Hello,

We sell gadget toys under our own brand and have them built by a contract plant. For next season we want a spy tank: a small tracked toy, steered from a phone over WiFi, that sends back live picture and sound and plays the driver's voice. It is for children of eight and up. We plan 30,000 a year. It sits in the middle of the toy shelf, so the cost of every part counts, but it mustn't feel flimsy.

It lives indoors, on hard floors and linty carpet. On carpet it should do at least 0.2 m/s, turn on the spot, cross 8 mm door strips and climb a 15-degree ramp. In use it may stand 200 mm high at most. Packed, it must fit 280 x 220 x 130 mm. With cells it may weigh 1.2 kg.

The camera should look from level to at least 40 degrees up, get there within 3 seconds, and stay where it was put. Children will push it round by hand, and that must not break it. A 320 x 240 picture is enough, but it must also work in a dark room, out to 2 m, without visibly lighting it.

Power is six AA cells, 9 V, as in the rest of our range, and one set should give 75 minutes of play. The cells may be reached only with a tool, the fastener mustn't get lost, and one cell put in backwards must do no harm. The toy has to pass EN 71-1 and EN 62115.

The plant assembles by hand with changing staff, so please make it hard to plug a lead into the wrong place. Our colours are white and black with a little orange.

Which processes and suppliers you use is up to you.

Kind regards

The designer's answer:

**What the carpet asks of the drive**

I start at the weight limit. 1.2 kg is 11.8 N. I assume that carpet resists a track with about a sixth of the weight. On the 15-degree ramp the tank then needs 11.8 x 0.42 = 5 N, or 2.5 N from each track. With the band's middle line at a radius of 32.3 mm, that is 0.08 N m at each drive wheel.

Turning on the spot needs tracks that run in opposite directions, so each side gets its own motor. One motor with a reversing clutch would turn the tank only while it backs up. Skid turning is cheap if the tracks are short and far apart. With axles 102 mm apart, bands 219.5 mm apart and the weight on the four wheels, the scrub at 1.2 kg is 0.6 x 11.8 x 102 / 2 = 361 N mm, or 1.6 N per track. With 1 N of rolling resistance that is 2.6 N, about as much as on the ramp. The packed width allows this: I end at 250 mm over the caps.

The motor is a 130-size brushed type, 4,800 rpm at 6 V and 0.46 A stalled. Its constant is 6 V / 503 rad/s = 11.9 mN m per amp, so it stalls at 5.5 mN m at best. One turn of the wheel moves the band 203 mm, and a ratio near 50 gives about 0.32 m/s free. Two stages of 7.1:1 would need 71-tooth wheels at module 0.5. Their case would have a radius of 20.75 mm, and the hull's floor is 20.8 mm below the axle, which leaves no working clearance. Three stages of 10:36, 12:44 and 12:46 make 50.6:1 in a case of 14.5 mm radius. I count on half the ideal torque after friction: 5.5 x 50.6 / 2 = 0.14 N m, against the 0.08 needed.

At stall the last mesh carries 140 / 11.5 = 12 N, about 19 MPa in the 12-tooth pinion. Moist PA6 yields at about 40 MPa; with no friction the stress would reach 38, so by calculation the teeth survive a stall, and their fatigue life is to be tested. I alternate acetal and PA6, because unlike plastics wear less on each other. The motor pinion is hobbed brass, pressed on its shaft. All gear axes lie in one plane, so one gearbox turned over serves the other side. The closed case keeps lint out and grease in.

The tracks run outside the body, so all four wheels overhang on 4 mm steel axles. The drive shaft turns in two sintered bushes and drives its wheel by a hexagon. The idler is acetal and runs directly on a fixed, headed axle.

A tensioner would add a slide and a spring on each side. Instead I mould the band for 97 mm centres and stretch it over 102, which is 2.5%. At a modulus of about 5.5 MPa, a section of 10.5 x 2.6 mm pulls 5.5 x 27.3 x 0.025 = 3.8 N in each run. A run goes slack only at a pull of 7.6 N, and a stalled motor pulls 140 / 32.3 = 4.3 N. The 1.5 mm teeth run between a flange and a cap lip that stand 2 mm over the seat.

**Six cells under everything**

The cells lie side by side across the belly. Two layers of three would shorten the bay, but its roof would end 1.5 mm under the main board, where the supply leads run. Flat, they are also the lowest weight in the tank. The belly clears the floor by 11 mm.

The door hooks in with two tabs and closes with one M3 screw, which a nylon washer keeps in the door. A moulded shoulder over each plus pole holds a reversed cell 0.7 mm off its contact. The contacts are stamped steel strip, with a coil spring at each minus pole. Nine volts, pulsed down to 6 V for the motors, leaves them near full voltage until the cells are almost spent.

**Holding the camera, and letting a child win**

I could lift the whole black spine, hinged at the tail. The lens would then sit about 165 mm from the hinge, and 40 degrees would raise it 106 mm. The hood's upper front edge, now 104 mm high and 172 mm ahead of that hinge, would rise to about 208 mm, over the limit. So only the head tilts, on a hinge 93 mm up. There is no pan axis, since the tank itself turns.

The head weighs about 60 g by estimate, with its weight some 36 mm ahead of the hinge: 0.02 N m. A spur drive could sink under that with the power off. A single-start worm of 7 mm pitch diameter has a lead angle of 4.1 degrees and holds without power at any friction above 0.07, which plastics exceed. An N20 gearmotor at 150 rpm with a 36-tooth wheel gives 25 degrees a second.

A worm that can't be driven back will break when a child pushes the head. So the worm wheel isn't fixed to the head. A spring presses its notched face on a rib, with 8 N at rest and 11.5 N as it clicks over. With 45-degree notches at a mean radius of 5 mm and friction of 0.2, it slips at 11.5 x 5 x 1.5 = 86 N mm, which is about 1.4 N at the hood's front edge. Against that slip the motor must give 0.09 / (36 x 0.3) = 8 mN m. It takes 1.2 W when stalled, and with half lost to friction that is 1.2 / 15.7 / 2 = 38 mN m, so the clutch protects it too. Limit switches trip at 0 and 45 degrees. Beyond them, lugs stop the upward swing and the bed stops the chin.

Infrared lamps sit behind a black polycarbonate face that passes their light. A foam ring round the lens keeps stray light out of the picture.

**Body, leads and assembly**

At 30,000 a year the body parts are injection moulded ABS: 2.2 mm walls in hull and shell, and drafts of 0.55 to 1 degree on most ribs and pins. Hull and shell part at 43 mm height. The axle notches in the hull's sides open upward to that seam, so the gearboxes drop in from above, and tabs on the shell close the notches. Thirteen screws from below hold the two together. Separate hump covers carry the fenders and hide the antenna's nut. Bezel and hinge rings are orange parts of their own. Shafts and idler axles are cold headed, and the bands are pressed as closed loops.

Packed height decides the antenna: it screws off. A 108 mm whip stands at 177 mm; a 195 mm one would reach about 264.

The 2.2 mm head lead passes through a hollow hinge journal with its plug already on. Unlike jobs get unlike plugs, by family or number of poles. The plant fills the hull first: contacts, switch, gearboxes, idlers, tail lights, main board. Head, spine and covers go on the shell. The shell then stands behind the hull while its leads are plugged in from above, and two combs hold the wires. Drive wheels, bands and caps go on after the shell, so a band can be changed by taking off two caps.

**Check against the brief**

- Packed size: met, 250 x 192 x 111 mm of 280 x 220 x 130, with the 10 mm antenna laid beside it. Height in use: met, 177 mm of 200. Mass: met, 1.0 kg of 1.2.
- Speed on carpet: met by calculation. At 1.0 kg each wheel needs 0.027 N m, which leaves 81% of 0.32, or 0.26 m/s against 0.2. Turning on the spot: met for torque, 0.08 N m against 0.14; on carpet it is to be tested.
- Door strips: met for clearance, 11 mm against 8; the climb is to be tested. Ramp: met for torque; grip is to be tested.
- Tilt: met, 45 degrees in 1.8 s against 40 in 3, held by the worm. Forcing by hand: the clutch slips by calculation; its life, the stops at both ends of travel, and pushing the head sideways or the whole tank along are to be tested.
- Picture: the 0.3-megapixel camera meets 320 x 240. The live stream, the sound both ways and the 2 m in the dark are to be tested. The lamps' type isn't chosen yet; to stay unseen it must be 940 nm.
- 75 minutes: to be tested. About 6 W at an average of 7.2 V is 0.83 A, or 1.0 Ah. Alkaline cells give hardly more at that drain, so the load must be measured and cut.
- Tool-only access, captive screw and one reversed cell: met. EN 71-1 and EN 62115: to be tested.
- Wrong plugs: not met yet. The two drive motors share a plug type, as do the two tail lights; their sockets sit at opposite edges of the board. As drawn, a plug also enters any longer socket of its family, such as a 3-pole motor plug the 5-pole shell socket. Each socket needs a key of its own.
- Volume: the processes suit 30,000 a year. Cost: not costed. Colours: met, white and black with orange bezel and rings. Sturdy feel: to be judged on a sample.

Some weak spots stay open. The axles are unhardened: at about 350 MPa a 4 mm axle yields at 2,200 N mm, or 100 N at the band, 22 mm out. A hard fall on one wheel can bend it, so they need a harder steel. Without a tensioner, a band moulded 0.8% long has only 2.6 N in each run and goes slack at 5.2 N, close to the stall pull. Rubber relaxes too, so it must be moulded shorter. There are no encoders, so the tank may drift off a straight line, which needs a trim in the app. The lamp board's resistors may reach about 90 °C by estimate, which needs a test in the closed head; if the ABS nears its softening point, the lamp current must drop.

design.py (build123d, millimetres) builds the pieces and their assembly, and ends with product, the parts list, where each made piece names the folder of its shop programs. Its other words: bodies: what moves as one, the first standing still; joins: how the copies of a body hold; joints: a tree, each at 0 in the pose drawn; couples: gears, screws, belts and cables; followers: pushed along until they touch; rolls: how it runs on the floor; cables: drawn only; order: each copy with the way it comes from, and how far; show: about six seconds of the product at work; along: threaded on before the wire is fixed; yearly: how many are made in a year; spec: the ratings, loads, sizes and flows of such a product; drives: what moves each axis; tools: tool points with their payload. Part 1 of 3:

FILE: design.py
"""WiFi camera spy tank: two rubber tracks, a tilting camera head, six AA cells."""

import functools
import math

from build123d import *


# Moulding
WALL = 2.2  # hull and shell
THIN = 1.8  # inner walls
DRAFT = 1.0
RIB_DRAFT, PIN_DRAFT = 0.7, 0.55
GAP = 0.2  # between mouldings
LEAD_IN = 0.3
PILOT = {1.7: 1.35, 2: 1.6, 2.6: 2.05}  # thread-forming screw: its pilot hole
CLEAR = {1.7: 2.0, 2: 2.3, 2.6: 2.9}
BOSS = {1.7: 4.0, 2: 4.4, 2.6: 5.4}

# Body. Hull, shell, covers and spine share one origin: on the floor, midway between the wheels. The nose points to -y.
# A rail is a line from nose to tail: (its x at nose, brow, rump and tail), nose y, brow (y, z), rump (y, z), tail y.
BELLY = 11
SEAM = 43
SIDE = 87.5
FENDER_X = 102.5
TROUGH_RAIL = ((37, 33, 23.5, 23.5), -88, (-38, 75), (40, 80), 72)
CREST_RAIL = ((49, 43.5, 35, 35), -97, (-42, 84), (50, 88), 89)
FENDER_RAIL = ((FENDER_X,) * 4, -93, (-45, 74.5), (55, 76.5), 88.5)
KEEL_RAIL = ((37, 37, 23, 23), -88, (-53, BELLY), (51, BELLY), 69)
CHEEK_RAIL = ((49, 49, 30, 33), -97, (-53, BELLY), (51, BELLY), 89)
BILGE_RAIL = ((SIDE,) * 4, -94.2, (-53, BELLY), (51, BELLY), 88.6)
FULLNESS = 0.6  # of the rails' round ends
END_LEAN = 3
BLEND = 2.5
CREST_LAND = 3  # from the crest to the cover's edge
COVER_WALL = 2.0
FENDER_LIP = 4
FENDER_CORNER = 10
COVER_SCREWS = [(66, -64, 68.5), (58, -6, 73.5), (62, 50, 73)]  # x, y, z of the seat
WELL_D = 5.4  # at its floor
WELL_WALL = 1.5
WELL_FLOOR = 1.8
WELL_SOCKET = 1.2  # takes the shell's boss
WELL_PAIRS = [(76.5, -76, 54), (23.5, -70, SEAM), (78.5, -17.5, 62), (78.5, 25, 62), (76.5, 64, 61), (37, 69, 62)]  # x, y, top z
WELLS = [(s * x, y, z) for x, y, z in WELL_PAIRS for s in (1, -1)] + [(0, 61, 52)]
BUMPER_X, BUMPER_Y, BUMPER_Z = 80, 95, (36.5, 50)
PLATE_RECESS = (44, 0.6)  # between the tail lights: width, depth
TAIL_X, TAIL_W, TAIL_H, TAIL_SEGMENTS = 50, 46, 6, 4
TAIL_FLANGE = (2, 0.8, 1.2)  # beyond the ends, above and below, thick
TAIL_BOARD = (50, 9, 1.2)
TAIL_BOARD_Y = 87.4
STATUS_X, STATUS_Y, STATUS_Z = 6, 88, 45.5
POCKET_X, POCKET_Y, POCKET_Z, POCKET_FLARE = 28, -47, 55, 15  # the head's bed
SEAT_X, SEAT_Y, SEAT_Z, TRAY_RIM = 12, 8, 72.5, 82  # for the spine base
CABLE_SLOT = (16, 9, 16.5)  # width, length, y; it passes the plugs of the spine's leads
POWER_WIRE, SIGNAL_WIRE, HEAD_LEAD_D, CAMERA_LEAD_D, COAX_D = 1.3, 0.9, 2.2, 1.6, 1.13
# Two combs under the shell grip its wires, each in a slot of its own
COMB_Y, COMB_Z, COMB_PITCH, COMB_PINCH = 36.5, 72, 2.6, 0.1
SPINE_LANES, SHELL_LANES, HEAD_LANE = [-6 - k * COMB_PITCH for k in range(6)], [43 + k * COMB_PITCH for k in range(5)], 5.5
SPINE_SCREWS, SPINE_SCREW_Z = (28, 48), 77
BASE_SCREW = (6.8, -8)
VENT_ROWS, VENT_Y, VENT_PITCH, VENT_D = (0.28, 0.43, 0.58, 0.73, 0.88), (-80, -15), 3, 1.1  # rows: their places up the slope
ANTENNA_AT, ANTENNA_LEAN, ANTENNA_HOLE, ANTENNA_LENGTH = (-63, 10, 66.5), 2.5, 12.5, 108
ANTENNA_GRIP, ANTENNA_FLUTES, ANTENNA_TIP = 11, 12, 12  # the fluted foot; the seam under the tip
ANTENNA_WELL = 14.2  # under the cover; it takes an 8 mm socket spanner, 12.2 across
SMA_D, SMA_PITCH, SMA_AF, SMA_NUT, SMA_WASHER, SMA_REACH = 6.35, 0.706, 8, 1.8, 0.5, 8  # RP-SMA, 1/4-36
SPEAKER_AT, SPEAKER_D, SPEAKER_EARS = (47, -33, 69), 28, 35

# Belly
CELL_D, CELL_LENGTH, CELL_PITCH, CELL_COUNT = 14.3, 50.3, 14.7, 6  # IEC LR6 (AA)
BAY_Y, BAY_X, BAY_ROOF = -5, 27.3, 28
BAY_HALF = CELL_COUNT * CELL_PITCH / 2 + 0.3
CELL_YS = [BAY_Y + (k - (CELL_COUNT - 1) / 2) * CELL_PITCH for k in range(CELL_COUNT)]
DOOR_W, DOOR_L, DOOR_T, DOOR_R = 59, 94, 2, 3
CELL_Z = BELLY + DOOR_T + GAP + CELL_D / 2
DOOR_SCREW, DOOR_TONGUE, DOOR_SEAT = (-14, 47.5), 13, BELLY + 4
DOOR_TABS, TAB_W, TAB_T = (-15, 15), 8, 1.4
DOOR_REACH, HATCH_REACH = 5.2, 2.2  # of their tabs; the door would meet the floor before it bowed enough to draw them out
DOOR_RIB, DOOR_RIB_X = (1.4, 86, 4), 28.4  # along each long edge: thick, long, high
CAPTIVE_SCREW = (10, 2.2, 6)  # M3: its length, and its waist across and long
RETAINER = (6, 2.3, 0.4)  # the nylon washer that keeps that screw in the door: outside, bore, thick
DOOR_HEAD_Z = BELLY + 2.6
INSERT_Z, INSERT_LENGTH = DOOR_HEAD_Z + CAPTIVE_SCREW[2], 4  # under it the thread has room to come free
HATCH_AT, HATCH_W, HATCH_L = (-47.5, -27.5), 28, 30.5
HATCH_SCREW, RESET_AT = (-47.5, -17), (-44, -26)
RESET_Z = BELLY + 5
PANEL_AT, PANEL = (-47.5, 12.5), (28, 30)
LABEL_AT, LABEL = (60, 10), (11, 31)
SWITCH_AT, SWITCH_RECESS, SWITCH_SLOT = (37, -31), (10, 18, 3.5), (4.4, 9)
SWITCH_HOLES, SWITCH_Z, SWITCH_TRAVEL = 19, 21.5, 4  # panel slide switch
STRIP_T, CONTACT_Z, CONTACT_MARGIN = 0.3, 15.5, 5.5  # battery contacts; the margin is the plate beside a cell's axis
CONTACT_H, CONTACT_LEG, CONTACT_FOLD, CONTACT_TAG = BAY_ROOF - CONTACT_Z, 2.5, 1.7, 18.5
TERMINAL_LEG_X, TAG_HOLE = 3.25, 1.1
LINK_LEG_X = CELL_PITCH / 2 + TERMINAL_LEG_X
POLE_GUARD = (3, 0.7, 3.2)  # a shoulder over each plus pole holds a reversed cell off its plate: wide, proud of the plate, above the cell's axis
CELL_SPRING_D, CELL_SPRING_WIRE, CELL_SPRING_COILS, CELL_SPRING_FREE = 4.6, 0.4, 3, 6.8  # 3.6 N on the cell as drawn, 2.1 N on the shortest LR6
CELL_SPRING_FITTED = 2 * (BAY_X - STRIP_T) - CELL_LENGTH
BOARD_W, BOARD_L, BOARD_T, BOARD_AT, BOARD_HOLES = 90, 60, 1.6, (0, -10, 46), (46, 50)
# Connectors: pitch, the socket's length past its outer poles, its depth and height. Leads that do unlike jobs have unlike plugs
FAMILIES, PLUG_PROUD = {"JST PH": (2, 3.9, 4.5, 6), "Molex PicoBlade": (1.25, 3, 3.2, 4.2)}, 1.5
CONNECTORS = {"power": ("JST PH", 2), "motor": ("JST PH", 3), "shell": ("JST PH", 5), "spine": ("JST PH", 6),
              "tail": ("Molex PicoBlade", 2), "reset": ("Molex PicoBlade", 3), "camera": ("Molex PicoBlade", 4), "head": ("Molex PicoBlade", 8)}
# Sockets on the main board: connector, x, y. The three for the shell's leads stand along its rear edge
SOCKETS = {"power": ("power", 39, -25), "left motor": ("motor", 39.5, 12), "right motor": ("motor", -39.5, 12), "left tail": ("tail", 41, 19),
           "right tail": ("tail", -41, 19), "reset": ("reset", -39, -25),
           "spine": ("spine", -8, 25.5), "head": ("head", 11.5, 25.5), "shell": ("shell", 34, 25.5)}
LAMP_BOARD_SOCKETS, RADIO_AT = ((21, 0), (-21, 0)), (-14, -8)

# Running gear. Its pieces are built about their axle, with Z pointing outward from the robot's middle plane.
AXLE_Y, AXLE_Z, AXLE_D = 51, 34, 4
BAND_R, BAND_T, BAND_Z = 34, 2.6, (104.5, 115)
BAND_TOOTH, BAND_RIB = (1.5, 2.4, 1.4), (0.4, 1.2, 0.6)  # inside and outside: high, root, tip
BAND_CENTRES = 2 * AXLE_Y - 5  # as moulded: the wheels stretch it by 2.5%, to 3.8 N in each run, so that a stalled motor leaves neither slack
WHEEL_TEETH, BAND_TEETH = 34, 68  # their pitches are 5.97 and 5.98 on the middle line of the stretched band
SEAT_R = BAND_R - BAND_RIB[0] - BAND_T
DRUM_Z, DRUM_R, DRUM_RIBS, DRUM_LAND = 92.5, 32.6, 80, 1.5
WEB_Z, FLANGE_R = (102.5, 104.3), 33  # the wheel's flange and the cap's lip stand 2 over the seat, which is more than a tooth
HUB_Z, HUB_D = (88, 116), 8.4
RIM_R, BEARING_LAND = 27.9, 7.5
CAP_Z, CAP_R, CAP_LIP, CAP_DISC_R, CAP_HOLE = (115.2, 125), 32.2, 1.2, 18.5, 9
CAP_SCREW_R, CAP_SCREW_Z, CAP_SCREW_ANGLE = 14.5, (119.4, 120.8), 50
HEX_Z, HEX_AF = (106, 114), 3.4
MODULE, SHIFT, BACKLASH = 0.5, 0.3, 0.05
STAGES = ((10, 36), (12, 44), (12, 46))  # from the motor on
CENTRES = [MODULE * (a + b) / 2 + 0.1 for a, b in STAGES]
MOTOR_X, FIRST_X, SECOND_X = (-sum(CENTRES[k:]) for k in range(3))
CASE_Z, CASE_R = (56.5, 69.2), 14.5
CASE_SCREWS = [(-5, 15.4), (-22, -15.4), (-39, 15.4)]
EAR_T, EAR_Z, CASE_EARS, BLOCK_EARS = 2.4, 63, (-59.5, 19), (-9.5, 9.5)
BLOCK_Z, BLOCK_EAR_Z = 66, 73
BUTTRESS_Y, BUTTRESS = 3.5, (20, 1, 37)  # two ribs of the hull behind each axle block take a knock on its wheel: long, thick, top z
GEAR_Z = (60.3, 69)  # the gears' room along their pins
LOW_MESH, HIGH_MESH, OUTPUT_Z, PINION_Z = (60.8, 63.8), (64.6, 67.6), (64.4, 68.6), (63.8, 68.3)
PIN_D, PIN_Z, PIN_LENGTH = 2, 57.5, 14
CLUSTER_RECESS, OUTPUT_RECESS = 1.3, 1.1  # the depth of the rings that thin the gears to their webs
GATE_R, GATE_RELIEF = 5.2, (2.4, 0.6)  # the gears are gated in their webs, and rings in the cover clear the stubs: wide, deep
GEAR_HUB, GEAR_BORE, PIN_SEAT = 4.6, PIN_D + 0.15, PIN_D + 0.05
SNOUT_D = 10.4
BUSH_D, BUSH_BORE, BUSH_PLAY, BUSH_LENGTH, BUSH_ZS = 7.2, AXLE_D + 0.06, 0.08, 5, (53.5, 82.7)
BUSH_FLUTES, BUSH_KEYS = (12, 0.7, 0.3), 4  # count, radius, depth; the keys in its seat
SHAFT_Z, SHAFT_TAP = 54, (5, 6.5)  # M2: depth of thread and of hole
AXLE_START, AXLE_KNURL, AXLE_HEAD = 76, (77, 83), (7, 1.6)
PINION_BORE, OUTPUT_HUB = (2, 0.2), (5.9, 58.8)  # with its lead-in; across, and where it ends
MOTOR_D, MOTOR_FLATS, MOTOR_LENGTH, MOTOR_PILOT, MOTOR_HOLES, MOTOR_SHAFT = 20.4, 15.4, 25.1, 6.15, 12.4, 11.8  # 130-size can

# Spine and hinge. Spine rows: y and z of the crown, and half the crown's width.
HINGE_Y, HINGE_Z, TILT_RANGE = -36, 93, 45
BARREL_R, BARREL_X, KNUCKLE_X = 9.5, 33.5, 9
RING_D, RING_BORE, RING_DEPTH = 13.5, 9.5, 2.3
RING_FLANGE, RING_X = (15.4, 1), BARREL_X - RING_DEPTH - 0.2
BARREL_SCREW_X = 23
SPINE_ROWS = [(-36, 99.5, 16.8), (-15, 99.4, 16.3), (6, 98.8, 15.6), (27, 97.5, 14.6), (47, 94.3, 13.4), (63.5, 88, 12.4), (75, 76.5, 11.8), (80.5, 62, 11.6),
              (82, 46, 11.6)]
SPINE_FLARE, SPINE_CROWN, SPINE_DEPTH, SPINE_WALL, SPINE_SECTIONS = 26, 1.2, 26, 1.8, 22
JOURNAL_D, JOURNAL_X, JOURNAL_BORE = 9, 11.4, 6.4
PLUG_WAY = (4, 9.2)  # a slot down from the bore, behind the barrel, passes the head lead's plug: wide, below the axis
CHEEK_X = KNUCKLE_X + 0.4
KNUCKLE_R = 13.2
CAM_R, LOBE_R = KNUCKLE_R - 1, KNUCKLE_R + 1
CAM_STEP, CAM_LOBE = (40.2, 48), (-26, -12, -2.7, 17)  # degrees; the step trips the up limit at 45, the lobe the down limit at 0
KNUCKLE_ROOM, KNUCKLE_WEB = 7.2, (1.4, 3.5)
WEB_RAMP = (4, 10, 1.6)  # it squeezes the spring as the wheel is pushed in: from and to ahead of the axis, rise
LUG_R, LUG_HALF, OVERRUN = 12, 15, 2.5  # a lug on each journal stops the head this far past the up limit; going down, its chin meets the bed
WORM_X, WORM_D, WORM_LENGTH, WORM_HUB, WORM_TEETH = -2.9, 7, 10, 5.5, 36
WORM_Z = HINGE_Z - (WORM_D + MODULE * WORM_TEETH) / 2 - 0.05
WORM_PLAY, WORM_FACE, WHEEL_HUB = 0.04, (WORM_X - 2, WORM_X + 2), (5, 0.3)  # the hub: across, and where it ends
TILT_MOTOR_Y = HINGE_Y + WORM_LENGTH / 2 + WORM_HUB + 1
N20, N20_SHAFT = (12, 10, 24), 10  # GA12-N20 gearmotor
CLUTCH_D, CLUTCH_NOTCHES, DETENT, CLUTCH_PIN = 13, 12, 0.6, 3
CLUTCH_PIN_HEAD = (5, 0.8)
SPRING_D, SPRING_WIRE, SPRING_FREE, SPRING_FITTED, SPRING_COILS, SPRING_SEAT = 7, 0.8, 7.7, 6.3, 3, -5  # 8 N, and 11.5 N as it clicks
LIMIT_X, LIMIT_BODY, LIMIT_PEGS, PLUNGER = 7.5, (8.6, 4.8, 3), (-4, 0.6), (1.6, 1.8)
LIMIT_YS = [HINGE_Y + r + 0.1 + PLUNGER[1] for r in (KNUCKLE_R, CAM_R)]  # down and up; the top of each cam presses its switch 0.9 in
LIMIT_TRAVEL, PRESSED = 1.2, 0.55  # a switch trips 0.5 in
LIMIT_PEG, LIMIT_HOLE, LIMIT_PEG_HEAD = 1.1, 1.2, (1.9, 0.5)

# Head. Its origin is on the lens axis at the hood's rear rim; Y is up and Z forward.
# Hood rows: Z, top, shoulder (X, Y), crease (X, Y), chin (X, Y), bottom.
HEAD_Y, LENS_Z = -55.5, 78
HOOD_ROWS = [(0, 32.4, (34.2, 29.8), (38, 19.2), (26.1, -18.8), -21.2), (12.5, 33.4, (34.7, 30.8), (38.5, 19.2), (26.5, -19.2), -21.6),
             (24.5, 32.4, (34.2, 29.8), (37.5, 19.3), (25.8, -18.6), -21), (34.5, 29.6, (33.2, 26.9), (35.6, 19.5), (24.6, -17.3), -19.6),
             (41.5, 26, (32, 23.3), (33.6, 19.6), (23.4, -16), -18.2)]
VISOR_RIM, FACE_Z, FACE_T = 1.5, 33.5, 1.5
BULKHEAD_Z = FACE_Z - THIN
BACK_T = 2.6
PIVOT = (HINGE_Z - LENS_Z, HEAD_Y - HINGE_Y)  # Y, Z of the hinge
BEZEL_RINGS = ((27.5, 13.2, 4), (15, 7, 4.3))  # outside, bore, height
SENSOR_AT, MIC_AT = (7.5, 14.5), (-15, 15)
PEG_R, PEG_ANGLES, PEG_D, PEG_HEAD = 11, (-30, 130, 230), 2, (3.2, 0.8)
LENS_D, LENS_RING, LENS_THREAD = 14, 7, 12  # M12 x 0.5 board lens: its focus ring across and long
LENS_FRONT, LENS_BORE, COLLAR_Z = FACE_Z + FACE_T - 0.3, LENS_D + 0.8, FACE_Z - 5  # it ends behind the bezel
LAMP_BOARD_Z, LAMP_BOARD_BORE, LAMP_SCREWS = FACE_Z - 8, LENS_D + 1, [(21.5, 9), (-21.5, 9)]
LAMP_WINDOW = (16.5, -2, 6.5, 12)  # X, Y, wide, high
HEAD_SCREWS = [(28, 23.3), (-28, 23.3), (21.5, -12.3), (-21.5, -12.3)]
HEAD_SCREW_Z = 21
LAMP_BOARD = [(25.5, 20), (25.5, -8.7), (16, -8.7), (13, -12)]  # its left half
BAFFLE_D, BAFFLE_BORE, BAFFLE_T = 19.5, LENS_D + 0.4, 2
NECK_X, LEAD_GRIP = 5.3, (2.2, 2.05, 7.5)  # the head lead in the neck; the two posts that pinch it: across, gap, high
LEAD_LOOP, LEAD_Z, GRIP_AFTER = [(3, -17), (-17, -11), (-15, 2)], 5, 5  # its slack lies behind the camera, and the posts stand this far past it
CAMERA_W, CAMERA_Z, CAMERA_SCREWS = 32, FACE_Z - 21, [(14, -14), (-14, 14)]  # 32 mm camera module

ON_BASE = (Align.CENTER, Align.CENTER, Align.MIN)
HEAD = Location((0, HEAD_Y, LENS_Z), (90, 0, 0))
ANTENNA = Location(ANTENNA_AT, (0, -ANTENNA_LEAN, 0))


# ---------------------------------------------------------------- features


def tan(degrees):
    return math.tan(math.radians(degrees))


def polar(radius, degrees):
    return radius * math.cos(math.radians(degrees)), radius * math.sin(math.radians(degrees))


def at(x=0.0, y=0.0, z=0.0):
    return Location((x, y, z))


def upward(x, y, z):
    """For a screw or a hole that runs toward +Z."""
    return Location((x, y, z), (180, 0, 0))


def turned(*profile, at=(0, 0)):
    """A body of revolution about Z through the points (r, z)."""
    return Solid.revolve(Face(Wire.make_polygon([(r, 0, z) for r, z in profile])), 360, Axis.Z).moved(Location(at))


def rod(x, y, z0, z1, d):
    return Solid.make_cylinder(d / 2, abs(z1 - z0), Plane((x, y, min(z0, z1))))


def rod_x(x0, x1, y, z, d):
    return Solid.make_cylinder(d / 2, abs(x1 - x0), Plane((min(x0, x1), y, z), x_dir=(0, 1, 0), z_dir=(1, 0, 0)))


def box(x0, x1, y0, y1, z0, z1):
    return Solid.make_box(abs(x1 - x0), abs(y1 - y0), abs(z1 - z0), Plane((min(x0, x1), min(y0, y1), min(z0, z1))))


def post(x, y, root, tip, d, draft=RIB_DRAFT):
    """A boss, or the steel that makes a well: d across at its tip and wider at its root."""
    return turned((0, root), (d / 2 + abs(tip - root) * tan(draft), root), (d / 2, tip), (0, tip), at=(x, y))


def pilot(x, y, mouth, floor, d, lead=LEAD_IN):
    """A cored hole with a lead-in at its mouth."""
    inward = math.copysign(lead, floor - mouth)
    return turned((0, mouth), (d / 2 + lead, mouth), (d / 2, mouth + inward), (d / 2, floor), (0, floor), at=(x, y))


def screw_pilot(x, y, mouth, floor, d):
    """The drafted hole for a thread-forming screw of size d; it has its nominal size one d down."""
    inward = math.copysign(1, floor - mouth)
    radius = lambda depth: PILOT[d] / 2 - (depth - d) * tan(PIN_DRAFT)
    return turned((0, mouth), (radius(0) + LEAD_IN, mouth), (radius(LEAD_IN), mouth + inward * LEAD_IN), (radius(abs(floor - mouth)), floor), (0, floor),
                  at=(x, y))


def outline(points, z=0, radius=0):
    wire = Wire.make_polygon([(x, y, z) for x, y in points])
    return Face(wire).fillet_2d(radius, wire.vertices()).outer_wire() if radius else wire


def pad(x0, x1, y0, y1, root, tip, radius=0, draft=RIB_DRAFT):
    """A rib, or the steel that makes a pocket: these sizes at its tip, and wider at its root."""
    (x0, x1), (y0, y1) = sorted((x0, x1)), sorted((y0, y1))
    rims = [outline([(x0 - g, y0 - g), (x1 + g, y0 - g), (x1 + g, y1 + g), (x0 - g, y1 + g)], z, radius and radius + g)
            for z, g in ((root, abs(tip - root) * tan(draft)), (tip, 0))]
    return Solid.make_loft(rims, ruled=True)


def centred_pad(at, width, length, root, tip, radius=0, draft=RIB_DRAFT):
    return pad(at[0] - width / 2, at[0] + width / 2, at[1] - length / 2, at[1] + length / 2, root, tip, radius, draft)


def prism_y(points, y0, y1, radius=0):
    """An outline (x, z), drawn along Y."""
    return Solid.extrude(Face(outline(points, -y1, radius)), (0, 0, y1 - y0)).rotate(Axis.X, 90)


def prism_x(points, x0, x1):
    """An outline (y, z), drawn along X."""
    return Solid.extrude(Face(Wire.make_polygon([(x0, y, z) for y, z in points])), (x1 - x0, 0, 0))


def both_sides(*shapes):
    return [*shapes, *(s.mirror(Plane.YZ) for s in shapes)]


def around(shape, count, start=0):
    return [shape.rotate(Axis.Z, start + k * 360 / count) for k in range(count)]


def gear_face(teeth, shift=0.0, backlash=BACKLASH, half_step=False):
    """Involute spur teeth of 20 degrees; one lies on +X, or with half_step a gap does."""
    pitch, pressure = MODULE * teeth / 2, math.radians(20)
    base, tip, root = pitch * math.cos(pressure), pitch + MODULE * (1 + shift), pitch - MODULE * (1.25 - shift)
    involute = lambda angle: math.tan(angle) - angle
    thick = MODULE * (math.pi / 2 + 2 * shift * math.tan(pressure)) - backlash
    half = lambda r: math.degrees(thick / 2 / pitch + involute(pressure) - involute(math.acos(min(1, base / r))))
    start, step, edges = max(base, root), 360 / teeth, []
    radii = (start, (2 * start + tip) / 3, tip)
    for middle in (step * (k + half_step / 2) for k in range(teeth)):
        for way in (-1, 1):
            edges.append(Edge.make_three_point_arc(*(polar(r, middle + way * half(r)) for r in radii)))
            if start > root:
                edges.append(Edge.make_line(*(polar(r, middle + way * half(start)) for r in (root, start))))
        edges.append(Edge.make_line(polar(tip, middle - half(tip)), polar(tip, middle + half(tip))))
        edges.append(Edge.make_line(polar(root, middle + half(start)), polar(root, middle + step - half(start))))
    return Face(Wire(edges))


def fluted(count, radius, depth, mouth, floor, root, tip, start=0):
    """A drum with flutes along it, drafted from root to tip."""
    def rim(z, less):
        flute = [(radius, -mouth / 2 - less), (radius - depth, -floor / 2 - less), (radius - depth, floor / 2 + less), (radius, mouth / 2 + less)]
        return outline([polar(r - less, start + k * 360 / count + math.degrees(w / r)) for k in range(count) for r, w in flute], z)
    return Solid.make_loft([rim(root, 0), rim(tip, abs(tip - root) * tan(RIB_DRAFT))], ruled=True)


# ---------------------------------------------------------------- the body's skin


def rail(sizes, inset=0.0, out=0.0):
    """The eight poles of a rail (round nose, straight top, round tail), inset under the skin and moved out along x."""
    xs, nose, brow, rump, tail = sizes
    up = math.copysign(1, brow[1] - SEAM)
    a, b = Vector(xs[0], nose + inset, SEAM), Vector(xs[1], brow[0], brow[1] - up * inset)
    c, d = Vector(xs[2], rump[0], rump[1] - up * inset), Vector(xs[3], tail - inset, SEAM)
    along = (c - b) / (c.Y - b.Y)
    rise = lambda end, top, way: Vector(0, way * tan(END_LEAN), up) * abs(top.Z - end.Z) * FULLNESS
    poles = [a, a + rise(a, b, 1), b - along * (b.Y - a.Y) * FULLNESS, b, c, c + along * (d.Y - c.Y) * FULLNESS, d + rise(d, c, -1), d]
    return [p + Vector(out - abs(p.Z - SEAM) * tan(DRAFT), 0, 0) for p in poles]


def between(first, second, share):
    return [p + (q - p) * share for p, q in zip(first, second)]


def hump_rail(x, inset):
    """The rail at x on the hump's top."""
    inner, outer = rail(CREST_RAIL, inset, CREST_LAND), rail(FENDER_RAIL, inset)
    poles = [p + (q - p) * ((x - p.X) / (q.X - p.X)) for p, q in zip(inner, outer)]
    return [Vector(x - (p.Z - SEAM) * tan(DRAFT), p.Y, p.Z) for p in poles]


RAIL_PARTS = (slice(0, 4), slice(3, 5), slice(4, 8))


def strips(rails):
    """Ruled strips from rail to rail, and a round blend at each rail that has a width beside it."""
    rows, last = [], rails[0][0]
    for (before, _), (here, blend), (after, _) in zip(rails, rails[1:], rails[2:]):
        if blend:
            start, end = (between(here, other, min(0.8, blend / (other[0] - here[0]).length)) for other in (before, after))
            rows, last = rows + [[last, start], [start, here, end]], end
        else:
            rows, last = rows + [[last, here]], here
    return rows + [[last, rails[-1][0]]]


def patch(poles):
    face = Face.make_bezier_surface(poles)
    level = max(p.Z for row in poles for p in row) - min(p.Z for row in poles for p in row) < 1e-9
    if level and len(poles) == 2:
        return Face(Wire.make_polygon([poles[0][0], poles[0][-1], poles[-1][-1], poles[-1][0]]))
    return Face(face.outer_wire()) if level else face


def skin(rails, closed=False):
    """The solid under these rails (rail, blend), mirrored about x = 0 and flat at the seam; or the one that they enclose."""
    if not closed:
        rails = [([Vector(-p.X, p.Y, p.Z) for p in poles], blend) for poles, blend in reversed(rails)] + rails
    rows = strips(rails + rails[:closed])
    faces = [patch([poles[part] for poles in row]) for row in rows for part in RAIL_PARTS]
    nose, tail = ([Edge.make_bezier(*(poles[k] for poles in row)) for row in rows] for k in (0, -1))
    if closed:
        faces += [Face(Wire(nose)), Face(Wire(tail))]
    else:
        sills = [Edge.make_line(poles[0], poles[-1]) for poles, _ in (rails[0], rails[-1])]
        faces += [Face(Wire([sill, *(Edge.make_bezier(*poles[part]) for part in RAIL_PARTS)])) for sill, (poles, _) in zip(sills, (rails[0], rails[-1]))]
        faces.append(Face(Wire(nose + tail + sills)))
    return Solid(Shell(faces)).fix()


def bumper(level, inset=0.0):
    """The half of the rear bumper that lies between the seam and this level."""
    up = math.copysign(1, level - SEAM)
    lean = (abs(level - SEAM) - inset) * tan(END_LEAN)
    half = pad(-BUMPER_X + inset + lean, BUMPER_X - inset - lean, 55, BUMPER_Y - inset - lean, SEAM, level - up * inset, 3.5 - inset, END_LEAN)
    return half if inset else half.fillet(1.5, half.edges().group_by(Axis.Z)[-1 if up > 0 else 0])


@functools.cache
def hull_body(inset=0.0):
    shift = inset / 3
    tub = skin([(rail(KEEL_RAIL, inset, shift), BLEND), (rail(CHEEK_RAIL, inset, shift), BLEND), (rail(BILGE_RAIL, inset, -inset), 0)])
    return tub.fuse(bumper(BUMPER_Z[0], min(inset, COVER_WALL))).clean()


@functools.cache
def shell_body(inset=0.0):
    """The shell has a rebate for each hump cover."""
    deck = COVER_WALL + GAP + min(inset, COVER_WALL)
    rails = [(rail(TROUGH_RAIL, inset, inset / 3), BLEND)]
    if inset:
        rails += [(rail(CREST_RAIL, deck, inset / 3 - (deck - inset) * 1.2), BLEND)]
    else:
        rails += [(rail(CREST_RAIL), BLEND), (rail(CREST_RAIL, 0, CREST_LAND), 0), (rail(CREST_RAIL, deck, CREST_LAND + 0.1), 0)]
    return skin(rails + [(hump_rail(SIDE - inset, deck), 0)]).fuse(bumper(BUMPER_Z[1], min(inset, COVER_WALL))).clean()


@functools.cache
def cover_body():
    edge = CREST_LAND + 2 * GAP
    return skin([(rail(CREST_RAIL, COVER_WALL, edge + 0.1), 0), (rail(CREST_RAIL, 0, edge), 0), (rail(FENDER_RAIL), 1.2),
                 (rail(FENDER_RAIL, FENDER_LIP, 0.1), 0), (rail(FENDER_RAIL, FENDER_LIP, -THIN), 0),
                 (rail(FENDER_RAIL, COVER_WALL, -COVER_WALL), 0)], closed=True)


def head_pocket(grow=0.0):
    floor, top = POCKET_Z - grow, 86
    rims = [outline([(-x, -105), (x, -105), (x, y), (-x, y)], z, 2 + grow) for z, x, y in
            ((floor, POCKET_X + grow * 0.75, POCKET_Y + grow),
             (top, POCKET_X + grow * 0.75 + (top - floor) * tan(POCKET_FLARE), POCKET_Y + grow + (top - floor) * tan(2)))]
    return Solid.make_loft(rims, ruled=True)


def vent_places():
    """A field of small holes up the inner slope of the left hump; the lower rows end sooner."""
    places = []
    for row, share in enumerate(VENT_ROWS):
        poles = between(rail(TROUGH_RAIL), rail(CREST_RAIL), share)
        line = Wire([Edge.make_bezier(*poles[part]) for part in RAIL_PARTS[:2]])
        short = len(VENT_ROWS) - 1 - row
        points = [line.position_at((k + row % 2 / 2) * VENT_PITCH / line.length) for k in range(int(line.length / VENT_PITCH) - 2)]
        places += [(p.X, p.Y) for p in points if VENT_Y[0] + 1.3 * short < p.Y < VENT_Y[1] - 4 * short]
    return places


@functools.cache
def spine_body(inset=0.0):
    crown, rims = Edge.make_spline([(half, y, z) for y, z, half in SPINE_ROWS]), []
    for share in (k / SPINE_SECTIONS for k in range(SPINE_SECTIONS + 1)):
        (half, y, z), along = crown.position_at(share), crown.tangent_at(share)
        lean = math.degrees(math.atan2(-along.Z, along.Y)) if share else 0
        x, depth = half - inset * 0.65, SPINE_DEPTH + inset
        foot = x + (depth - SPINE_CROWN - inset) * tan(SPINE_FLARE)
        corners = [(-x, -SPINE_CROWN - inset), (-foot, -depth), (foot, -depth), (x, -SPINE_CROWN - inset)]
        face = Face(Wire([*Wire.make_polygon(corners, close=False).edges(), Edge.make_three_point_arc(corners[3], (0, -inset), corners[0])]))
        face = face.fillet_2d(max(2 - inset, 0.6), face.vertices().sort_by(Axis.Y)[-2:])
        rims.append(Location((0, y, z), (90 - lean, 0, 0)) * face.outer_wire())
    return Solid.make_loft(rims)


def hood_rim(row, inset=0.0, z=None):
    """One section of the head: arched top and bottom, and a crease along each side."""
    level, top, *side, bottom = row
    left = [(-x, y) for x, y in side]
    wire = Wire([Edge.make_three_point_arc(left[0], (0, top), side[0]), *Wire.make_polygon(side, close=False).edges(),
                 Edge.make_three_point_arc(side[-1], (0, bottom), left[-1]), *Wire.make_polygon(left[::-1], close=False).edges()])
    face = Face(wire.offset_2d(-inset, Kind.INTERSECTION) if inset else wire)
    return face.fillet_2d(max(1.8 - inset, 0.8), face.vertices()).outer_wire().moved(Location((0, 0, level if z is None else z)))


# ---------------------------------------------------------------- hull, shell and covers


def within(body, *features):
    """What these bosses and linings keep inside the body."""
    return [solid for feature in features for solid in (feature & body).solids()]


def screw_boss(x, y, root, tip, d):
    """A boss that is cored for a thread-forming screw all the way to its root."""
    return post(x, y, root, tip, BOSS[d]) - screw_pilot(x, y, tip, root, d)


def hull_posts():
    """Where gear cases and axle blocks are screwed down."""
    return [(s * x, y + ear) for s in (1, -1) for x, y, ears in ((EAR_Z, AXLE_Y, CASE_EARS), (BLOCK_EAR_Z, -AXLE_Y, BLOCK_EARS)) for ear in ears]


def board_holes():
    return [(sx * BOARD_HOLES[0] / 2, sy * BOARD_HOLES[1] / 2) for sx in (1, -1) for sy in (1, -1)]


def contact_places():
    """Side and y of the five links, and of the two terminals."""
    links = [(1 - 2 * (k % 2), CELL_YS[k] + CELL_PITCH / 2) for k in range(CELL_COUNT - 1)]
    return links, [(-1, CELL_YS[0]), (-1, CELL_YS[-1])]


def contact_slots():
    links, terminals = contact_places()
    legs = [(s, y + way * reach) for places, reach in ((links, LINK_LEG_X), (terminals, TERMINAL_LEG_X)) for s, y in places for way in (1, -1)]
    half = (CONTACT_LEG + GAP) / 2 + 0.05
    return [box(s * (BAY_X - STRIP_T - GAP), s * BAY_X, y - half, y + half, BAY_ROOF - 1, BAY_ROOF + THIN + 1) for s, y in legs]


def tab_places():
    """The x of each tab of door and hatch, the y of the edge that it hooks under, and its reach."""
    return [(x, BAY_Y - DOOR_L / 2, DOOR_REACH) for x in DOOR_TABS] + [(HATCH_AT[0], HATCH_AT[1] - HATCH_L / 2, HATCH_REACH)]


def pole_guards():
    wide, proud, above = POLE_GUARD
    return [pad(s * (BAY_X - STRIP_T - proud), s * (BAY_X + 0.5), y - wide / 2, y + wide / 2, BAY_ROOF + 0.5, CELL_Z + above)
            for y, s in zip(CELL_YS, (-1, 1) * 3)]


def buttresses():
    """Their tops slope, to lead the axle block in."""
    (long, thick, top), face = BUTTRESS, BLOCK_Z - GAP
    side = [(face - long, BELLY), (face + 1, BELLY), (face + 1, top - 3), (face - 1, top), (face - 4, top), (face - long, BELLY + 6)]
    return both_sides(*(pad(face - long - 1, face, y - thick / 2, y + thick / 2, BELLY + 1, top + 1, draft=PIN_DRAFT) & prism_y(side, y - 2, y + 2)
                        for y in (-AXLE_Y - BUTTRESS_Y, -AXLE_Y + BUTTRESS_Y)))


def belly_recesses(grow=0.0):
    """What the belly is hollowed by from below; grown, the walls round it."""
    under, wide, (rib_t, rib_l, rib_h) = BELLY - 1, 2 * (GAP + grow), DOOR_RIB
    return [centred_pad((0, BAY_Y), 2 * (BAY_X + grow), 2 * (BAY_HALF + grow), under, BAY_ROOF + grow, 0.8 + grow),
            centred_pad((0, BAY_Y), DOOR_W + wide, DOOR_L + wide, under, BELLY + DOOR_T + grow, DOOR_R + GAP + grow),
            centred_pad((0, BAY_Y), 2 * DOOR_RIB_X + rib_t + wide, rib_l + 1 + wide, under, BELLY + DOOR_T + rib_h + GAP + grow, 0.4 + grow),
            centred_pad((DOOR_SCREW[0], DOOR_SCREW[1] - DOOR_TONGUE / 2), DOOR_TONGUE + wide, 2 * DOOR_TONGUE + wide, under, BELLY + DOOR_T + grow,
                        DOOR_TONGUE / 2 - 0.2 + grow),
            post(*DOOR_SCREW, under, DOOR_SEAT + grow, 10.6 + wide),
            centred_pad(HATCH_AT, HATCH_W + wide, HATCH_L + wide, under, BELLY + DOOR_T + grow, 1.5 + GAP + grow),
            post(*HATCH_SCREW, under, BELLY + 3 + grow, 7 + wide),
            centred_pad(SWITCH_AT, SWITCH_RECESS[0] + 2 * grow, SWITCH_RECESS[1] + 2 * grow, under, BELLY + SWITCH_RECESS[2] + grow, 1 + grow, 10)]


def well(x, y, top, grow=0.0):
    return post(x, y, BELLY - 1, top - WELL_FLOOR + grow * WELL_FLOOR / WELL_WALL, WELL_D + 2 * grow, 0.6)


def tail_windows(level):
    up = math.copysign(1, level - SEAM)
    return both_sides(pad(TAIL_X - TAIL_W / 2 - 0.1, TAIL_X + TAIL_W / 2 + 0.1, BUMPER_Y - 2.3, BUMPER_Y + 1, SEAM - up, SEAM + up * (TAIL_H / 2 + 0.1)))


def bumper_cuts(level):
    """The windows of the tail lights and the sunk field between them, in hull or shell."""
    width, depth = PLATE_RECESS
    return tail_windows(level) + [pad(-width / 2, width / 2, BUMPER_Y - depth, BUMPER_Y + 3, level + math.copysign(1, level - SEAM), SEAM, 0, END_LEAN)]


def saddles():
    """The notches in the hull's sides that the four axles lie in."""
    half = SNOUT_D / 2 + 0.1
    return both_sides(*(rod_x(SIDE - 3.5, SIDE + 1, y, AXLE_Z, 2 * half) + pad(SIDE - 3.5, SIDE + 1, y - half, y + half, SEAM + 1, AXLE_Z, draft=DRAFT)
                        for y in (AXLE_Y, -AXLE_Y)))


def tab_shelves():
    """Room over the floor for the hooks of door and hatch."""
    return [box(x - TAB_W / 2 - 0.3, x + TAB_W / 2 + 0.3, y - reach - 0.8, y, BELLY + WALL, BELLY + WALL + 3) for x, y, reach in tab_places()]


@functools.cache
def hull_core():
    """The hull to the middle of its wall, and the room above it."""
    return hull_body(WALL / 2).fuse(box(-120, 120, -130, 130, SEAM, 100)).clean()


def make_hull():
    floor, tail_floor = BELLY + WALL, BUMPER_Z[0] + COVER_WALL
    with BuildPart() as hull:
        add(hull_body())
        add(hull_body(WALL), mode=Mode.SUBTRACT)
        # Battery bay, and the walls behind the belly's recesses
        add(within(hull_core(), *belly_recesses(THIN)))
        add(pad(-BAY_X - 7, BAY_X + 6, -42, -14, floor - 1, BELLY + DOOR_T + THIN))
        add([post(*DOOR_SCREW, DOOR_SEAT + 1, INSERT_Z + INSERT_LENGTH + 3, 8), post(*HATCH_SCREW, floor, floor + 8, BOSS[2]),
             centred_pad(RESET_AT, 8.8, 8.8, floor, RESET_Z + 3, 1)])
        add([screw_boss(SWITCH_AT[0], SWITCH_AT[1] + way * SWITCH_HOLES / 2, BELLY + 4, SWITCH_Z, 2) for way in (1, -1)])
        # Screw wells, and posts for gear cases, axle blocks, main board and tail lights
        add(within(hull_core(), *(post(x, y, BELLY - 1, z + WELL_SOCKET, WELL_D + 2 * WELL_WALL, 0.6) for x, y, z in WELLS)))
        add(within(hull_core(), *both_sides(*(pad(x, SIDE, y - 0.5, y + 0.5, BELLY, SEAM - 3) for x, y, _ in WELL_PAIRS if x > 70))))
        add(within(hull_core(), *(screw_boss(x, y, BELLY, AXLE_Z - EAR_T / 2, 2.6) for x, y in hull_posts())))
        add(buttresses())
        add([screw_boss(x, BOARD_AT[1] + y, BAY_ROOF + 1, BOARD_AT[2], 2.6) for x, y in board_holes()])
        ends = [TAIL_X + way * TAIL_BOARD[0] / 2 for way in (1, -1)]
        add(within(hull_core(), *both_sides(*(pad(x - 1.7, x + 1.7, TAIL_BOARD_Y - 1.4, BUMPER_Y, 30, SEAM) for x in ends))))
        add(both_sides(*(pad(ends[1] - 0.15, ends[0] + 0.15, y - 0.15, y + 1.3, SEAM + 1, tail_floor) for y in (TAIL_BOARD_Y, BUMPER_Y - 3.6))),
            mode=Mode.SUBTRACT)
        # Openings from below
        add(belly_recesses() + [well(*place) for place in WELLS], mode=Mode.SUBTRACT)
        add([pad(-18, 18, y + CELL_PITCH / 2 - 0.5, y + CELL_PITCH / 2 + 0.5, BAY_ROOF + 1, BAY_ROOF - 4) for y in CELL_YS[:-1]] + pole_guards())
        add([rod(x, y, z - 3, z + 1, CLEAR[2.6]) for x, y, z in WELLS], mode=Mode.SUBTRACT)
        add([post(x, y, z + 2, z, BOSS[2.6] + 0.25) for x, y, z in WELLS], mode=Mode.SUBTRACT)
        add([post(*DOOR_SCREW, DOOR_SEAT, DOOR_SEAT + RETAINER[2] + 0.1, RETAINER[0] + GAP), post(*DOOR_SCREW, DOOR_SEAT, INSERT_Z, 4.8),
             pilot(*DOOR_SCREW, INSERT_Z, INSERT_Z + INSERT_LENGTH + 1.5, 4)], mode=Mode.SUBTRACT)
        add([screw_pilot(*HATCH_SCREW, BELLY + 3, floor + 6.8, 2), rod(*RESET_AT, BELLY, RESET_Z + 1, 4.4),
             centred_pad(RESET_AT, 6 + GAP, 6 + GAP, RESET_Z + 4, RESET_Z), centred_pad(SWITCH_AT, *SWITCH_SLOT, BELLY, BELLY + 6), *contact_slots()],
            mode=Mode.SUBTRACT)
        for (x, y, _), window in zip(tab_places(), (3.5, 3.5, 7.5)):
            add(pad(x - TAB_W / 2 - 0.3, x + TAB_W / 2 + 0.3, y - GAP, y + window, BELLY, floor + 3), mode=Mode.SUBTRACT)
        add([centred_pad(at, *size, BELLY - 1, BELLY + 0.3, 0.8) for at, size in ((PANEL_AT, PANEL), (LABEL_AT, LABEL))], mode=Mode.SUBTRACT)
        # Saddles for the four axles, and the bumper's windows
        add(saddles() + tab_shelves() + bumper_cuts(BUMPER_Z[0]), mode=Mode.SUBTRACT)
    return hull.part


def shell_recesses(grow=0.0):
    """What the shell is hollowed by from above; grown, the walls under it."""
    over = 95
    mast = post(ANTENNA_AT[0] - 0.3, ANTENNA_AT[1], over, 60, ANTENNA_WELL + 2 * grow) & ANTENNA * box(-15, 15, -15, 15, -grow, 25)
    return [head_pocket(grow), pad(-SEAT_X - grow, SEAT_X + grow, POCKET_Y - 5, SEAT_Y + grow, over, SEAT_Z - grow, 1.5 + grow), mast,
            *(post(0, y, over, SPINE_SCREW_Z - grow, BOSS[2.6] + 0.3 + 2 * grow) for y in SPINE_SCREWS),
            *both_sides(*(post(x, y, over, z - grow, BOSS[2.6] + 0.3 + 2 * grow) for x, y, z in COVER_SCREWS))]


def speaker_screws():
    return [(SPEAKER_AT[0], SPEAKER_AT[1] + way * SPEAKER_EARS / 2) for way in (1, -1)]


def comb(lanes):
    """A rib with a slot for each wire (x, d), a little narrower than the wire, and flared at its mouth."""
    xs, tip = [x for x, _ in lanes], COMB_Z - 2.2
    slot = lambda x, half: [(x - half - 0.3, tip - 0.1), (x + half + 0.3, tip - 0.1), (x + half, tip + 0.7), (x + half - 0.03, COMB_Z + half + 0.2),
                            (x - half + 0.03, COMB_Z + half + 0.2), (x - half, tip + 0.7)]
    rib = pad(min(xs) - 2.6, max(xs) + 2.6, COMB_Y - 0.6, COMB_Y + 0.6, 90, tip)
    return rib - [prism_y(slot(x, (d - COMB_PINCH) / 2), COMB_Y - 2, COMB_Y + 2) for x, d in lanes]


def make_shell():
    core = shell_body(WALL / 2)
    with BuildPart() as shell:
        add(shell_body())
        add(shell_body(WALL), mode=Mode.SUBTRACT)
        add(within(core, *shell_recesses(THIN)))
        add(within(core, *(screw_boss(x, y, 90, z, 2.6) for x, y, z in WELLS), *(screw_boss(x, y, 90, SPEAKER_AT[2], 2) for x, y in speaker_screws())))
        add(both_sides(post(STATUS_X, STATUS_Y, BUMPER_Z[1] - 1, STATUS_Z + 1, 5.4)))
        add(within(core, comb([(x, POWER_WIRE) for x in SPINE_LANES] + [(HEAD_LANE, HEAD_LEAD_D)]), comb([(x, POWER_WIRE) for x in SHELL_LANES])))
        # Tabs that hold the axles down in their saddles
        add(both_sides(*(pad(SIDE - 1.95, SIDE - 0.25, y - SNOUT_D / 2, y + SNOUT_D / 2, SEAM + 1, AXLE_Z + SNOUT_D / 2 + 0.15) for y in (AXLE_Y, -AXLE_Y))))
        # A rib under the bed that the head's chin stops on, and two that key the hexagon of the antenna's socket
        x, y, _ = WELL_PAIRS[1]
        add(pad(2 - x, x - 2, y - 0.55, y + 0.55, POCKET_Z - 1, SEAM + WELL_SOCKET + 0.4))
        add([centred_pad((ANTENNA_AT[0], ANTENNA_AT[1] + way * (SMA_AF + GAP + 1.3) / 2), 4.4, 1.2, ANTENNA_AT[2] - 1, ANTENNA_AT[2] - THIN - 2)
             for way in (1, -1)])
        add(shell_recesses(), mode=Mode.SUBTRACT)
        screws = [(0, y, SPINE_SCREW_Z) for y in SPINE_SCREWS] + [(*BASE_SCREW, SEAT_Z)] + [(s * x, y, z) for x, y, z in COVER_SCREWS for s in (1, -1)]
        add([rod(x, y, z - 3, z + 1, CLEAR[2.6]) for x, y, z in screws], mode=Mode.SUBTRACT)
        add([rod(*ANTENNA_AT[:2], 60, 70, 6.6), centred_pad((0, CABLE_SLOT[2]), *CABLE_SLOT[:2], 85, 70, 2, 0)], mode=Mode.SUBTRACT)  # RP-SMA socket, 1/4-36
        add(both_sides(rod(STATUS_X, STATUS_Y, SEAM, 52, 3 + GAP)) + bumper_cuts(BUMPER_Z[1]), mode=Mode.SUBTRACT)
        add(both_sides(*(rod(x, y, 58, 90, VENT_D) for x, y in vent_places())), mode=Mode.SUBTRACT)
    return shell.part


@functools.cache
def cover_core():
    return skin([(hump_rail(54, COVER_WALL / 2), 0), (hump_rail(95, COVER_WALL / 2), 0)])


def cover_notches(grow=0.0):
    """What rounds the fender's corners, and makes room for the bumper."""
    x, z = FENDER_X + 0.3 - FENDER_CORNER, SEAM - 0.3 + FENDER_CORNER
    corner = box(x, x + 30, -110, 110, SEAM - 2, z) - Solid.make_cylinder(FENDER_CORNER - grow, 220, Plane((x, -110, z), z_dir=(0, 1, 0)))
    return [corner, pad(0, BUMPER_X + grow, 70, BUMPER_Y + 5, SEAM - 1, BUMPER_Z[1] + GAP + grow, draft=END_LEAN)]


@functools.cache
def make_left_cover():
    with BuildPart() as cover:
        add(cover_body())
        add(within(cover_core(), *(screw_boss(x, y, 90, z, 2.6) for x, y, z in COVER_SCREWS)))
        add(cover_notches(), mode=Mode.SUBTRACT)
    return cover.part


def make_right_cover():
    with BuildPart() as cover:
        add(mirror(make_left_cover(), Plane.YZ, mode=Mode.PRIVATE))
        add(rod(ANTENNA_AT[0] - 0.6, ANTENNA_AT[1], 75, 95, ANTENNA_HOLE), mode=Mode.SUBTRACT)
    return cover.part


def tab(x, edge, reach):
    top = WALL + GAP
    return prism_x([(edge, 1), (edge, top), (edge - reach + 0.4, top), (edge - reach, top + 0.4), (edge - reach, top + TAB_T),
                    (edge + TAB_T, top + TAB_T), (edge + TAB_T, 1)], x - TAB_W / 2, x + TAB_W / 2)


def make_battery_door():
    screw, (rib_t, rib_l, rib_h) = (DOOR_SCREW[0], DOOR_SCREW[1] - BAY_Y), DOOR_RIB
    with BuildPart() as door:
        with BuildSketch(Plane.XY.offset(DOOR_T)):
            RectangleRounded(DOOR_W, DOOR_L, DOOR_R)
            with Locations((screw[0], screw[1] - DOOR_TONGUE / 2)):
                SlotOverall(2 * DOOR_TONGUE, DOOR_TONGUE, rotation=90)
        extrude(amount=-DOOR_T)
        add([post(*screw, 1, DOOR_SEAT - BELLY, 10.4), *(tab(x, -DOOR_L / 2, DOOR_REACH) for x in DOOR_TABS)])
        add(both_sides(centred_pad((DOOR_RIB_X, 0), rib_t, rib_l, DOOR_T, DOOR_T + rib_h, 0.4)))
        with Locations(upward(*screw, 0)):
            CounterBoreHole(3.3 / 2, 7.8 / 2, DOOR_HEAD_Z - BELLY)
    return door.part

def make_hatch():
    screw, reset = ((x - HATCH_AT[0], y - HATCH_AT[1]) for x, y in (HATCH_SCREW, RESET_AT))
    with BuildPart() as hatch:
        with BuildSketch():
            RectangleRounded(HATCH_W, HATCH_L, 1.5)
        extrude(amount=DOOR_T)
        add([post(*screw, 1, 3, 6.8), tab(0, -HATCH_L / 2, HATCH_REACH)])
        with Locations(upward(*screw, 0)):
            CounterBoreHole(CLEAR[2] / 2, 4.8 / 2, 1.8)
        with Locations(reset):
            Hole(3.6 / 2)
    return hatch.part


def make_tail_lens():
    beyond, over, thick = TAIL_FLANGE
    step = TAIL_W / TAIL_SEGMENTS
    with BuildPart() as lens:
        Box(TAIL_W + 2 * beyond, TAIL_H + 2 * over, thick, align=ON_BASE)
        add(centred_pad((0, 0), TAIL_W - 0.1, TAIL_H - 0.1, thick, thick + 2.6, 0.6))
        add([centred_pad((k * step - TAIL_W / 2, 0), 1, TAIL_H + 1, thick + 3, thick + 1.9, draft=15) for k in range(1, TAIL_SEGMENTS)], mode=Mode.SUBTRACT)
        with GridLocations(step, 0, TAIL_SEGMENTS, 1):
            add(centred_pad((0, 0), step - 2.8, TAIL_H - 2.8, 0, 2.2, 0.5, 3), mode=Mode.SUBTRACT)
    return lens.part


# ---------------------------------------------------------------- battery contacts


LEG_TOP = CONTACT_H + THIN + STRIP_T
LINK_HALF, LINK_LEGS = CELL_PITCH / 2 + CONTACT_MARGIN, [(way * LINK_LEG_X, LEG_TOP + CONTACT_FOLD) for way in (-1, 1)]
TERMINAL_LEGS = [(-TERMINAL_LEG_X, LEG_TOP + CONTACT_FOLD), (TERMINAL_LEG_X, CONTACT_TAG)]
TAG_HOLE_AT = (TERMINAL_LEG_X, CONTACT_TAG - 1.7)


def contact_outline(half, legs):
    """A plate with clipped lower corners, and two legs (x, height) that pass through the roof of the bay. Between them it clears the pole guard."""
    notch = CELL_Z + POLE_GUARD[2] - GAP - CONTACT_Z
    leg = lambda x, top, right, left: [(x + CONTACT_LEG / 2, right), (x + CONTACT_LEG / 2, top), (x - CONTACT_LEG / 2, top), (x - CONTACT_LEG / 2, left)]
    return [(-half, 1), (1 - half, 0), (half - 1, 0), (half, 1), (half, CONTACT_H), *leg(*legs[1], CONTACT_H, notch), *leg(*legs[0], notch, CONTACT_H),
            (-half, CONTACT_H)]


def fold_over(x):
    """Folds the end of the leg at x flat on the roof."""
    left, right = x - CONTACT_LEG / 2, x + CONTACT_LEG / 2
    add(box(left - 0.1, right + 0.1, LEG_TOP, LEG_TOP + 5, -1, 1), mode=Mode.SUBTRACT)
    add(box(left, right, LEG_TOP - STRIP_T, LEG_TOP, -CONTACT_FOLD, 0))


def make_cell_link(folded=True):
    with BuildPart() as link:
        with BuildSketch():
            Polygon(*contact_outline(LINK_HALF, LINK_LEGS), align=None)
        extrude(amount=STRIP_T)
        if folded:
            fold_over(-LINK_LEG_X)
            fold_over(LINK_LEG_X)
    return link.part


def make_cell_terminal(folded=True):
    """Its second leg stays upright, as the solder tag."""
    with BuildPart() as terminal:
        with BuildSketch():
            Polygon(*contact_outline(CONTACT_MARGIN, TERMINAL_LEGS), align=None)
            with Locations(TAG_HOLE_AT):
                Circle(TAG_HOLE / 2, mode=Mode.SUBTRACT)
        extrude(amount=STRIP_T)
        if folded:
            fold_over(-TERMINAL_LEG_X)
    return terminal.part


def make_cell_spring():
    with BuildPart() as spring:
        Cylinder(CELL_SPRING_D / 2, CELL_SPRING_FITTED, align=ON_BASE)
        Hole(CELL_SPRING_D / 2 - CELL_SPRING_WIRE)
    return spring.part


# ---------------------------------------------------------------- wheels and bands


def cap_screws():
    return [polar(CAP_SCREW_R, CAP_SCREW_ANGLE + 120 * k) for k in range(3)]


@functools.cache
def wheel_blank():
    inner, outer = WEB_Z
    high, root, tip = BAND_TOOTH
    with BuildPart() as wheel:
        add(rod(0, 0, inner, outer, 2 * FLANGE_R))
        add([post(0, 0, inner, inner - DRUM_LAND, 2 * DRUM_R + 0.1), fluted(DRUM_RIBS, DRUM_R, 0.5, 1.2, 0.7, inner - DRUM_LAND, DRUM_Z),
             fluted(WHEEL_TEETH, SEAT_R, high + 0.2, root + 0.5, tip + 0.4, outer, CAP_Z[0], start=90)])
        add([post(0, 0, DRUM_Z, inner, 2 * (DRUM_R - 2.5)), post(0, 0, CAP_Z[0], outer, 2 * (RIM_R - 0.2))], mode=Mode.SUBTRACT)
        add([post(0, 0, inner, HUB_Z[0], HUB_D - 0.4), post(0, 0, outer, HUB_Z[1], HUB_D - 0.4)])
        add(around(pad(3, DRUM_R - 1.5, -0.5, 0.5, inner, DRUM_Z + 2.5), 6))
        for place in cap_screws():
            add(post(*place, outer, CAP_SCREW_Z[0], BOSS[1.7]))
            add([screw_pilot(*place, CAP_SCREW_Z[0], CAP_SCREW_Z[0] - 6, 1.7), post(*place, inner, CAP_SCREW_Z[0] - 7.5, 2)], mode=Mode.SUBTRACT)
    return wheel.part


def make_drive_wheel():
    with BuildPart() as wheel:
        add(wheel_blank())
        add([post(0, 0, HUB_Z[0], HEX_Z[0] + 0.6, AXLE_D + 0.06, PIN_DRAFT), pilot(0, 0, HUB_Z[0], HUB_Z[0] + 1, AXLE_D, 0.7),
             rod(0, 0, HEX_Z[1], HUB_Z[1], 2.2)], mode=Mode.SUBTRACT)
        with BuildSketch(Plane.XY.offset(HEX_Z[0])):
            RegularPolygon(HEX_AF / 2 + 0.03, 6, major_radius=False)
        extrude(amount=HEX_Z[1] - HEX_Z[0], mode=Mode.SUBTRACT)
    return wheel.part


def make_idler_wheel():
    with BuildPart() as wheel:
        add(wheel_blank())
        add([pilot(0, 0, HUB_Z[1], HUB_Z[1] - BEARING_LAND, AXLE_D + 0.2, 0.5), post(0, 0, HUB_Z[0], HUB_Z[1] - BEARING_LAND, AXLE_D + 0.2, PIN_DRAFT)],
            mode=Mode.SUBTRACT)
    return wheel.part


def make_wheel_cap():
    rim, top = CAP_Z
    with BuildPart() as cap:
        with BuildSketch(Plane.XZ):
            with BuildLine():
                Polyline((FLANGE_R, rim), (FLANGE_R - 0.05, rim + CAP_LIP), (CAP_R, rim + CAP_LIP))
                Spline((CAP_R, rim + CAP_LIP), (28.3, rim + 5.9), (CAP_DISC_R + 1, top - 0.7), tangents=((-0.2, 1), (-1, 0.22)))
                Polyline((CAP_DISC_R + 1, top - 0.7), (CAP_DISC_R + 0.9, top - 1.2), (CAP_DISC_R, top - 1.2), (CAP_DISC_R - 0.1, top - 0.6))
                RadiusArc((CAP_DISC_R - 0.1, top - 0.6), (CAP_HOLE / 2 + 0.1, top), -260)
                Polyline((CAP_HOLE / 2 + 0.1, top), (CAP_HOLE / 2, rim + 2), (CAP_HOLE / 2 + 1.3, rim + 2), (CAP_HOLE / 2 + 1.4, top - 2),
                         (CAP_DISC_R + 0.5, top - 2.8))
                Spline((CAP_DISC_R + 0.5, top - 2.8), (26.9, rim + 4.4), (CAP_R - 2, rim), tangents=((1, -0.22), (0.2, -1)))
                Line((CAP_R - 2, rim), (FLANGE_R, rim))
            make_face()
        revolve(axis=Axis.Z)
        # A spigot that enters the wheel's rim, and three screw wells
        add(turned((RIM_R - 1.7, rim + 5.2), (RIM_R - 1.5, rim - 1.5), (RIM_R - 0.6, rim - 1.5), (RIM_R - 0.25, rim - 1), (RIM_R - 0.15, rim + 4.2)))
        add([post(x, y, top - 1.5, CAP_SCREW_Z[0], 6) for x, y in cap_screws()])
        add([post(x, y, top, CAP_SCREW_Z[1], 3.4) for x, y in cap_screws()] + [rod(x, y, rim, top, CLEAR[1.7]) for x, y in cap_screws()], mode=Mode.SUBTRACT)
    return cap.part


def band_places():
    """Places at one pitch along the band's middle line, with X along the band and Y outward."""
    middle = SEAT_R + BAND_T / 2
    pitch, places = (2 * BAND_CENTRES + 2 * math.pi * middle) / BAND_TEETH, []
    for run in (k * pitch for k in range(BAND_TEETH // 2)):
        straight = min(run, BAND_CENTRES)
        places.append(Location((BAND_CENTRES / 2 - straight, 0), math.degrees((run - straight) / middle)) * Location((0, middle)))
    return places + [Location((0, 0), 180) * place for place in places]


def make_band():
    """Rubber of 70 Shore A, drawn as moulded: each end lies in its wheel by as much as it is stretched."""
    ridge = lambda high, root, tip, way: [(way * x, way * (BAND_T / 2 + y))
                                          for x, y in ((root / 2, -0.1), (tip / 2, high), (-tip / 2, high), (-root / 2, -0.1))]
    with BuildPart() as band:
        with BuildSketch(Plane.XY.offset(BAND_Z[0])):
            SlotCenterToCenter(BAND_CENTRES, 2 * (SEAT_R + BAND_T))
            SlotCenterToCenter(BAND_CENTRES, 2 * SEAT_R, mode=Mode.SUBTRACT)
            with Locations(band_places()):
                Polygon(*ridge(*BAND_TOOTH, -1), align=None)
                Polygon(*ridge(*BAND_RIB, 1), align=None)
        extrude(amount=BAND_Z[1] - BAND_Z[0])
    return band.part


# ---------------------------------------------------------------- gearboxes and axles


def case_body(radius, root, tip):
    rim = lambda z, r: Wire([Edge.make_line((MOTOR_X, r, z), (0, r, z)), Edge.make_three_point_arc((0, r, z), (r, 0, z), (0, -r, z)),
                             Edge.make_line((0, -r, z), (MOTOR_X, -r, z)), Edge.make_three_point_arc((MOTOR_X, -r, z), (MOTOR_X - r, 0, z), (MOTOR_X, r, z))])
    return Solid.make_loft([rim(root, radius), rim(tip, radius - abs(tip - root) * tan(RIB_DRAFT))], ruled=True)
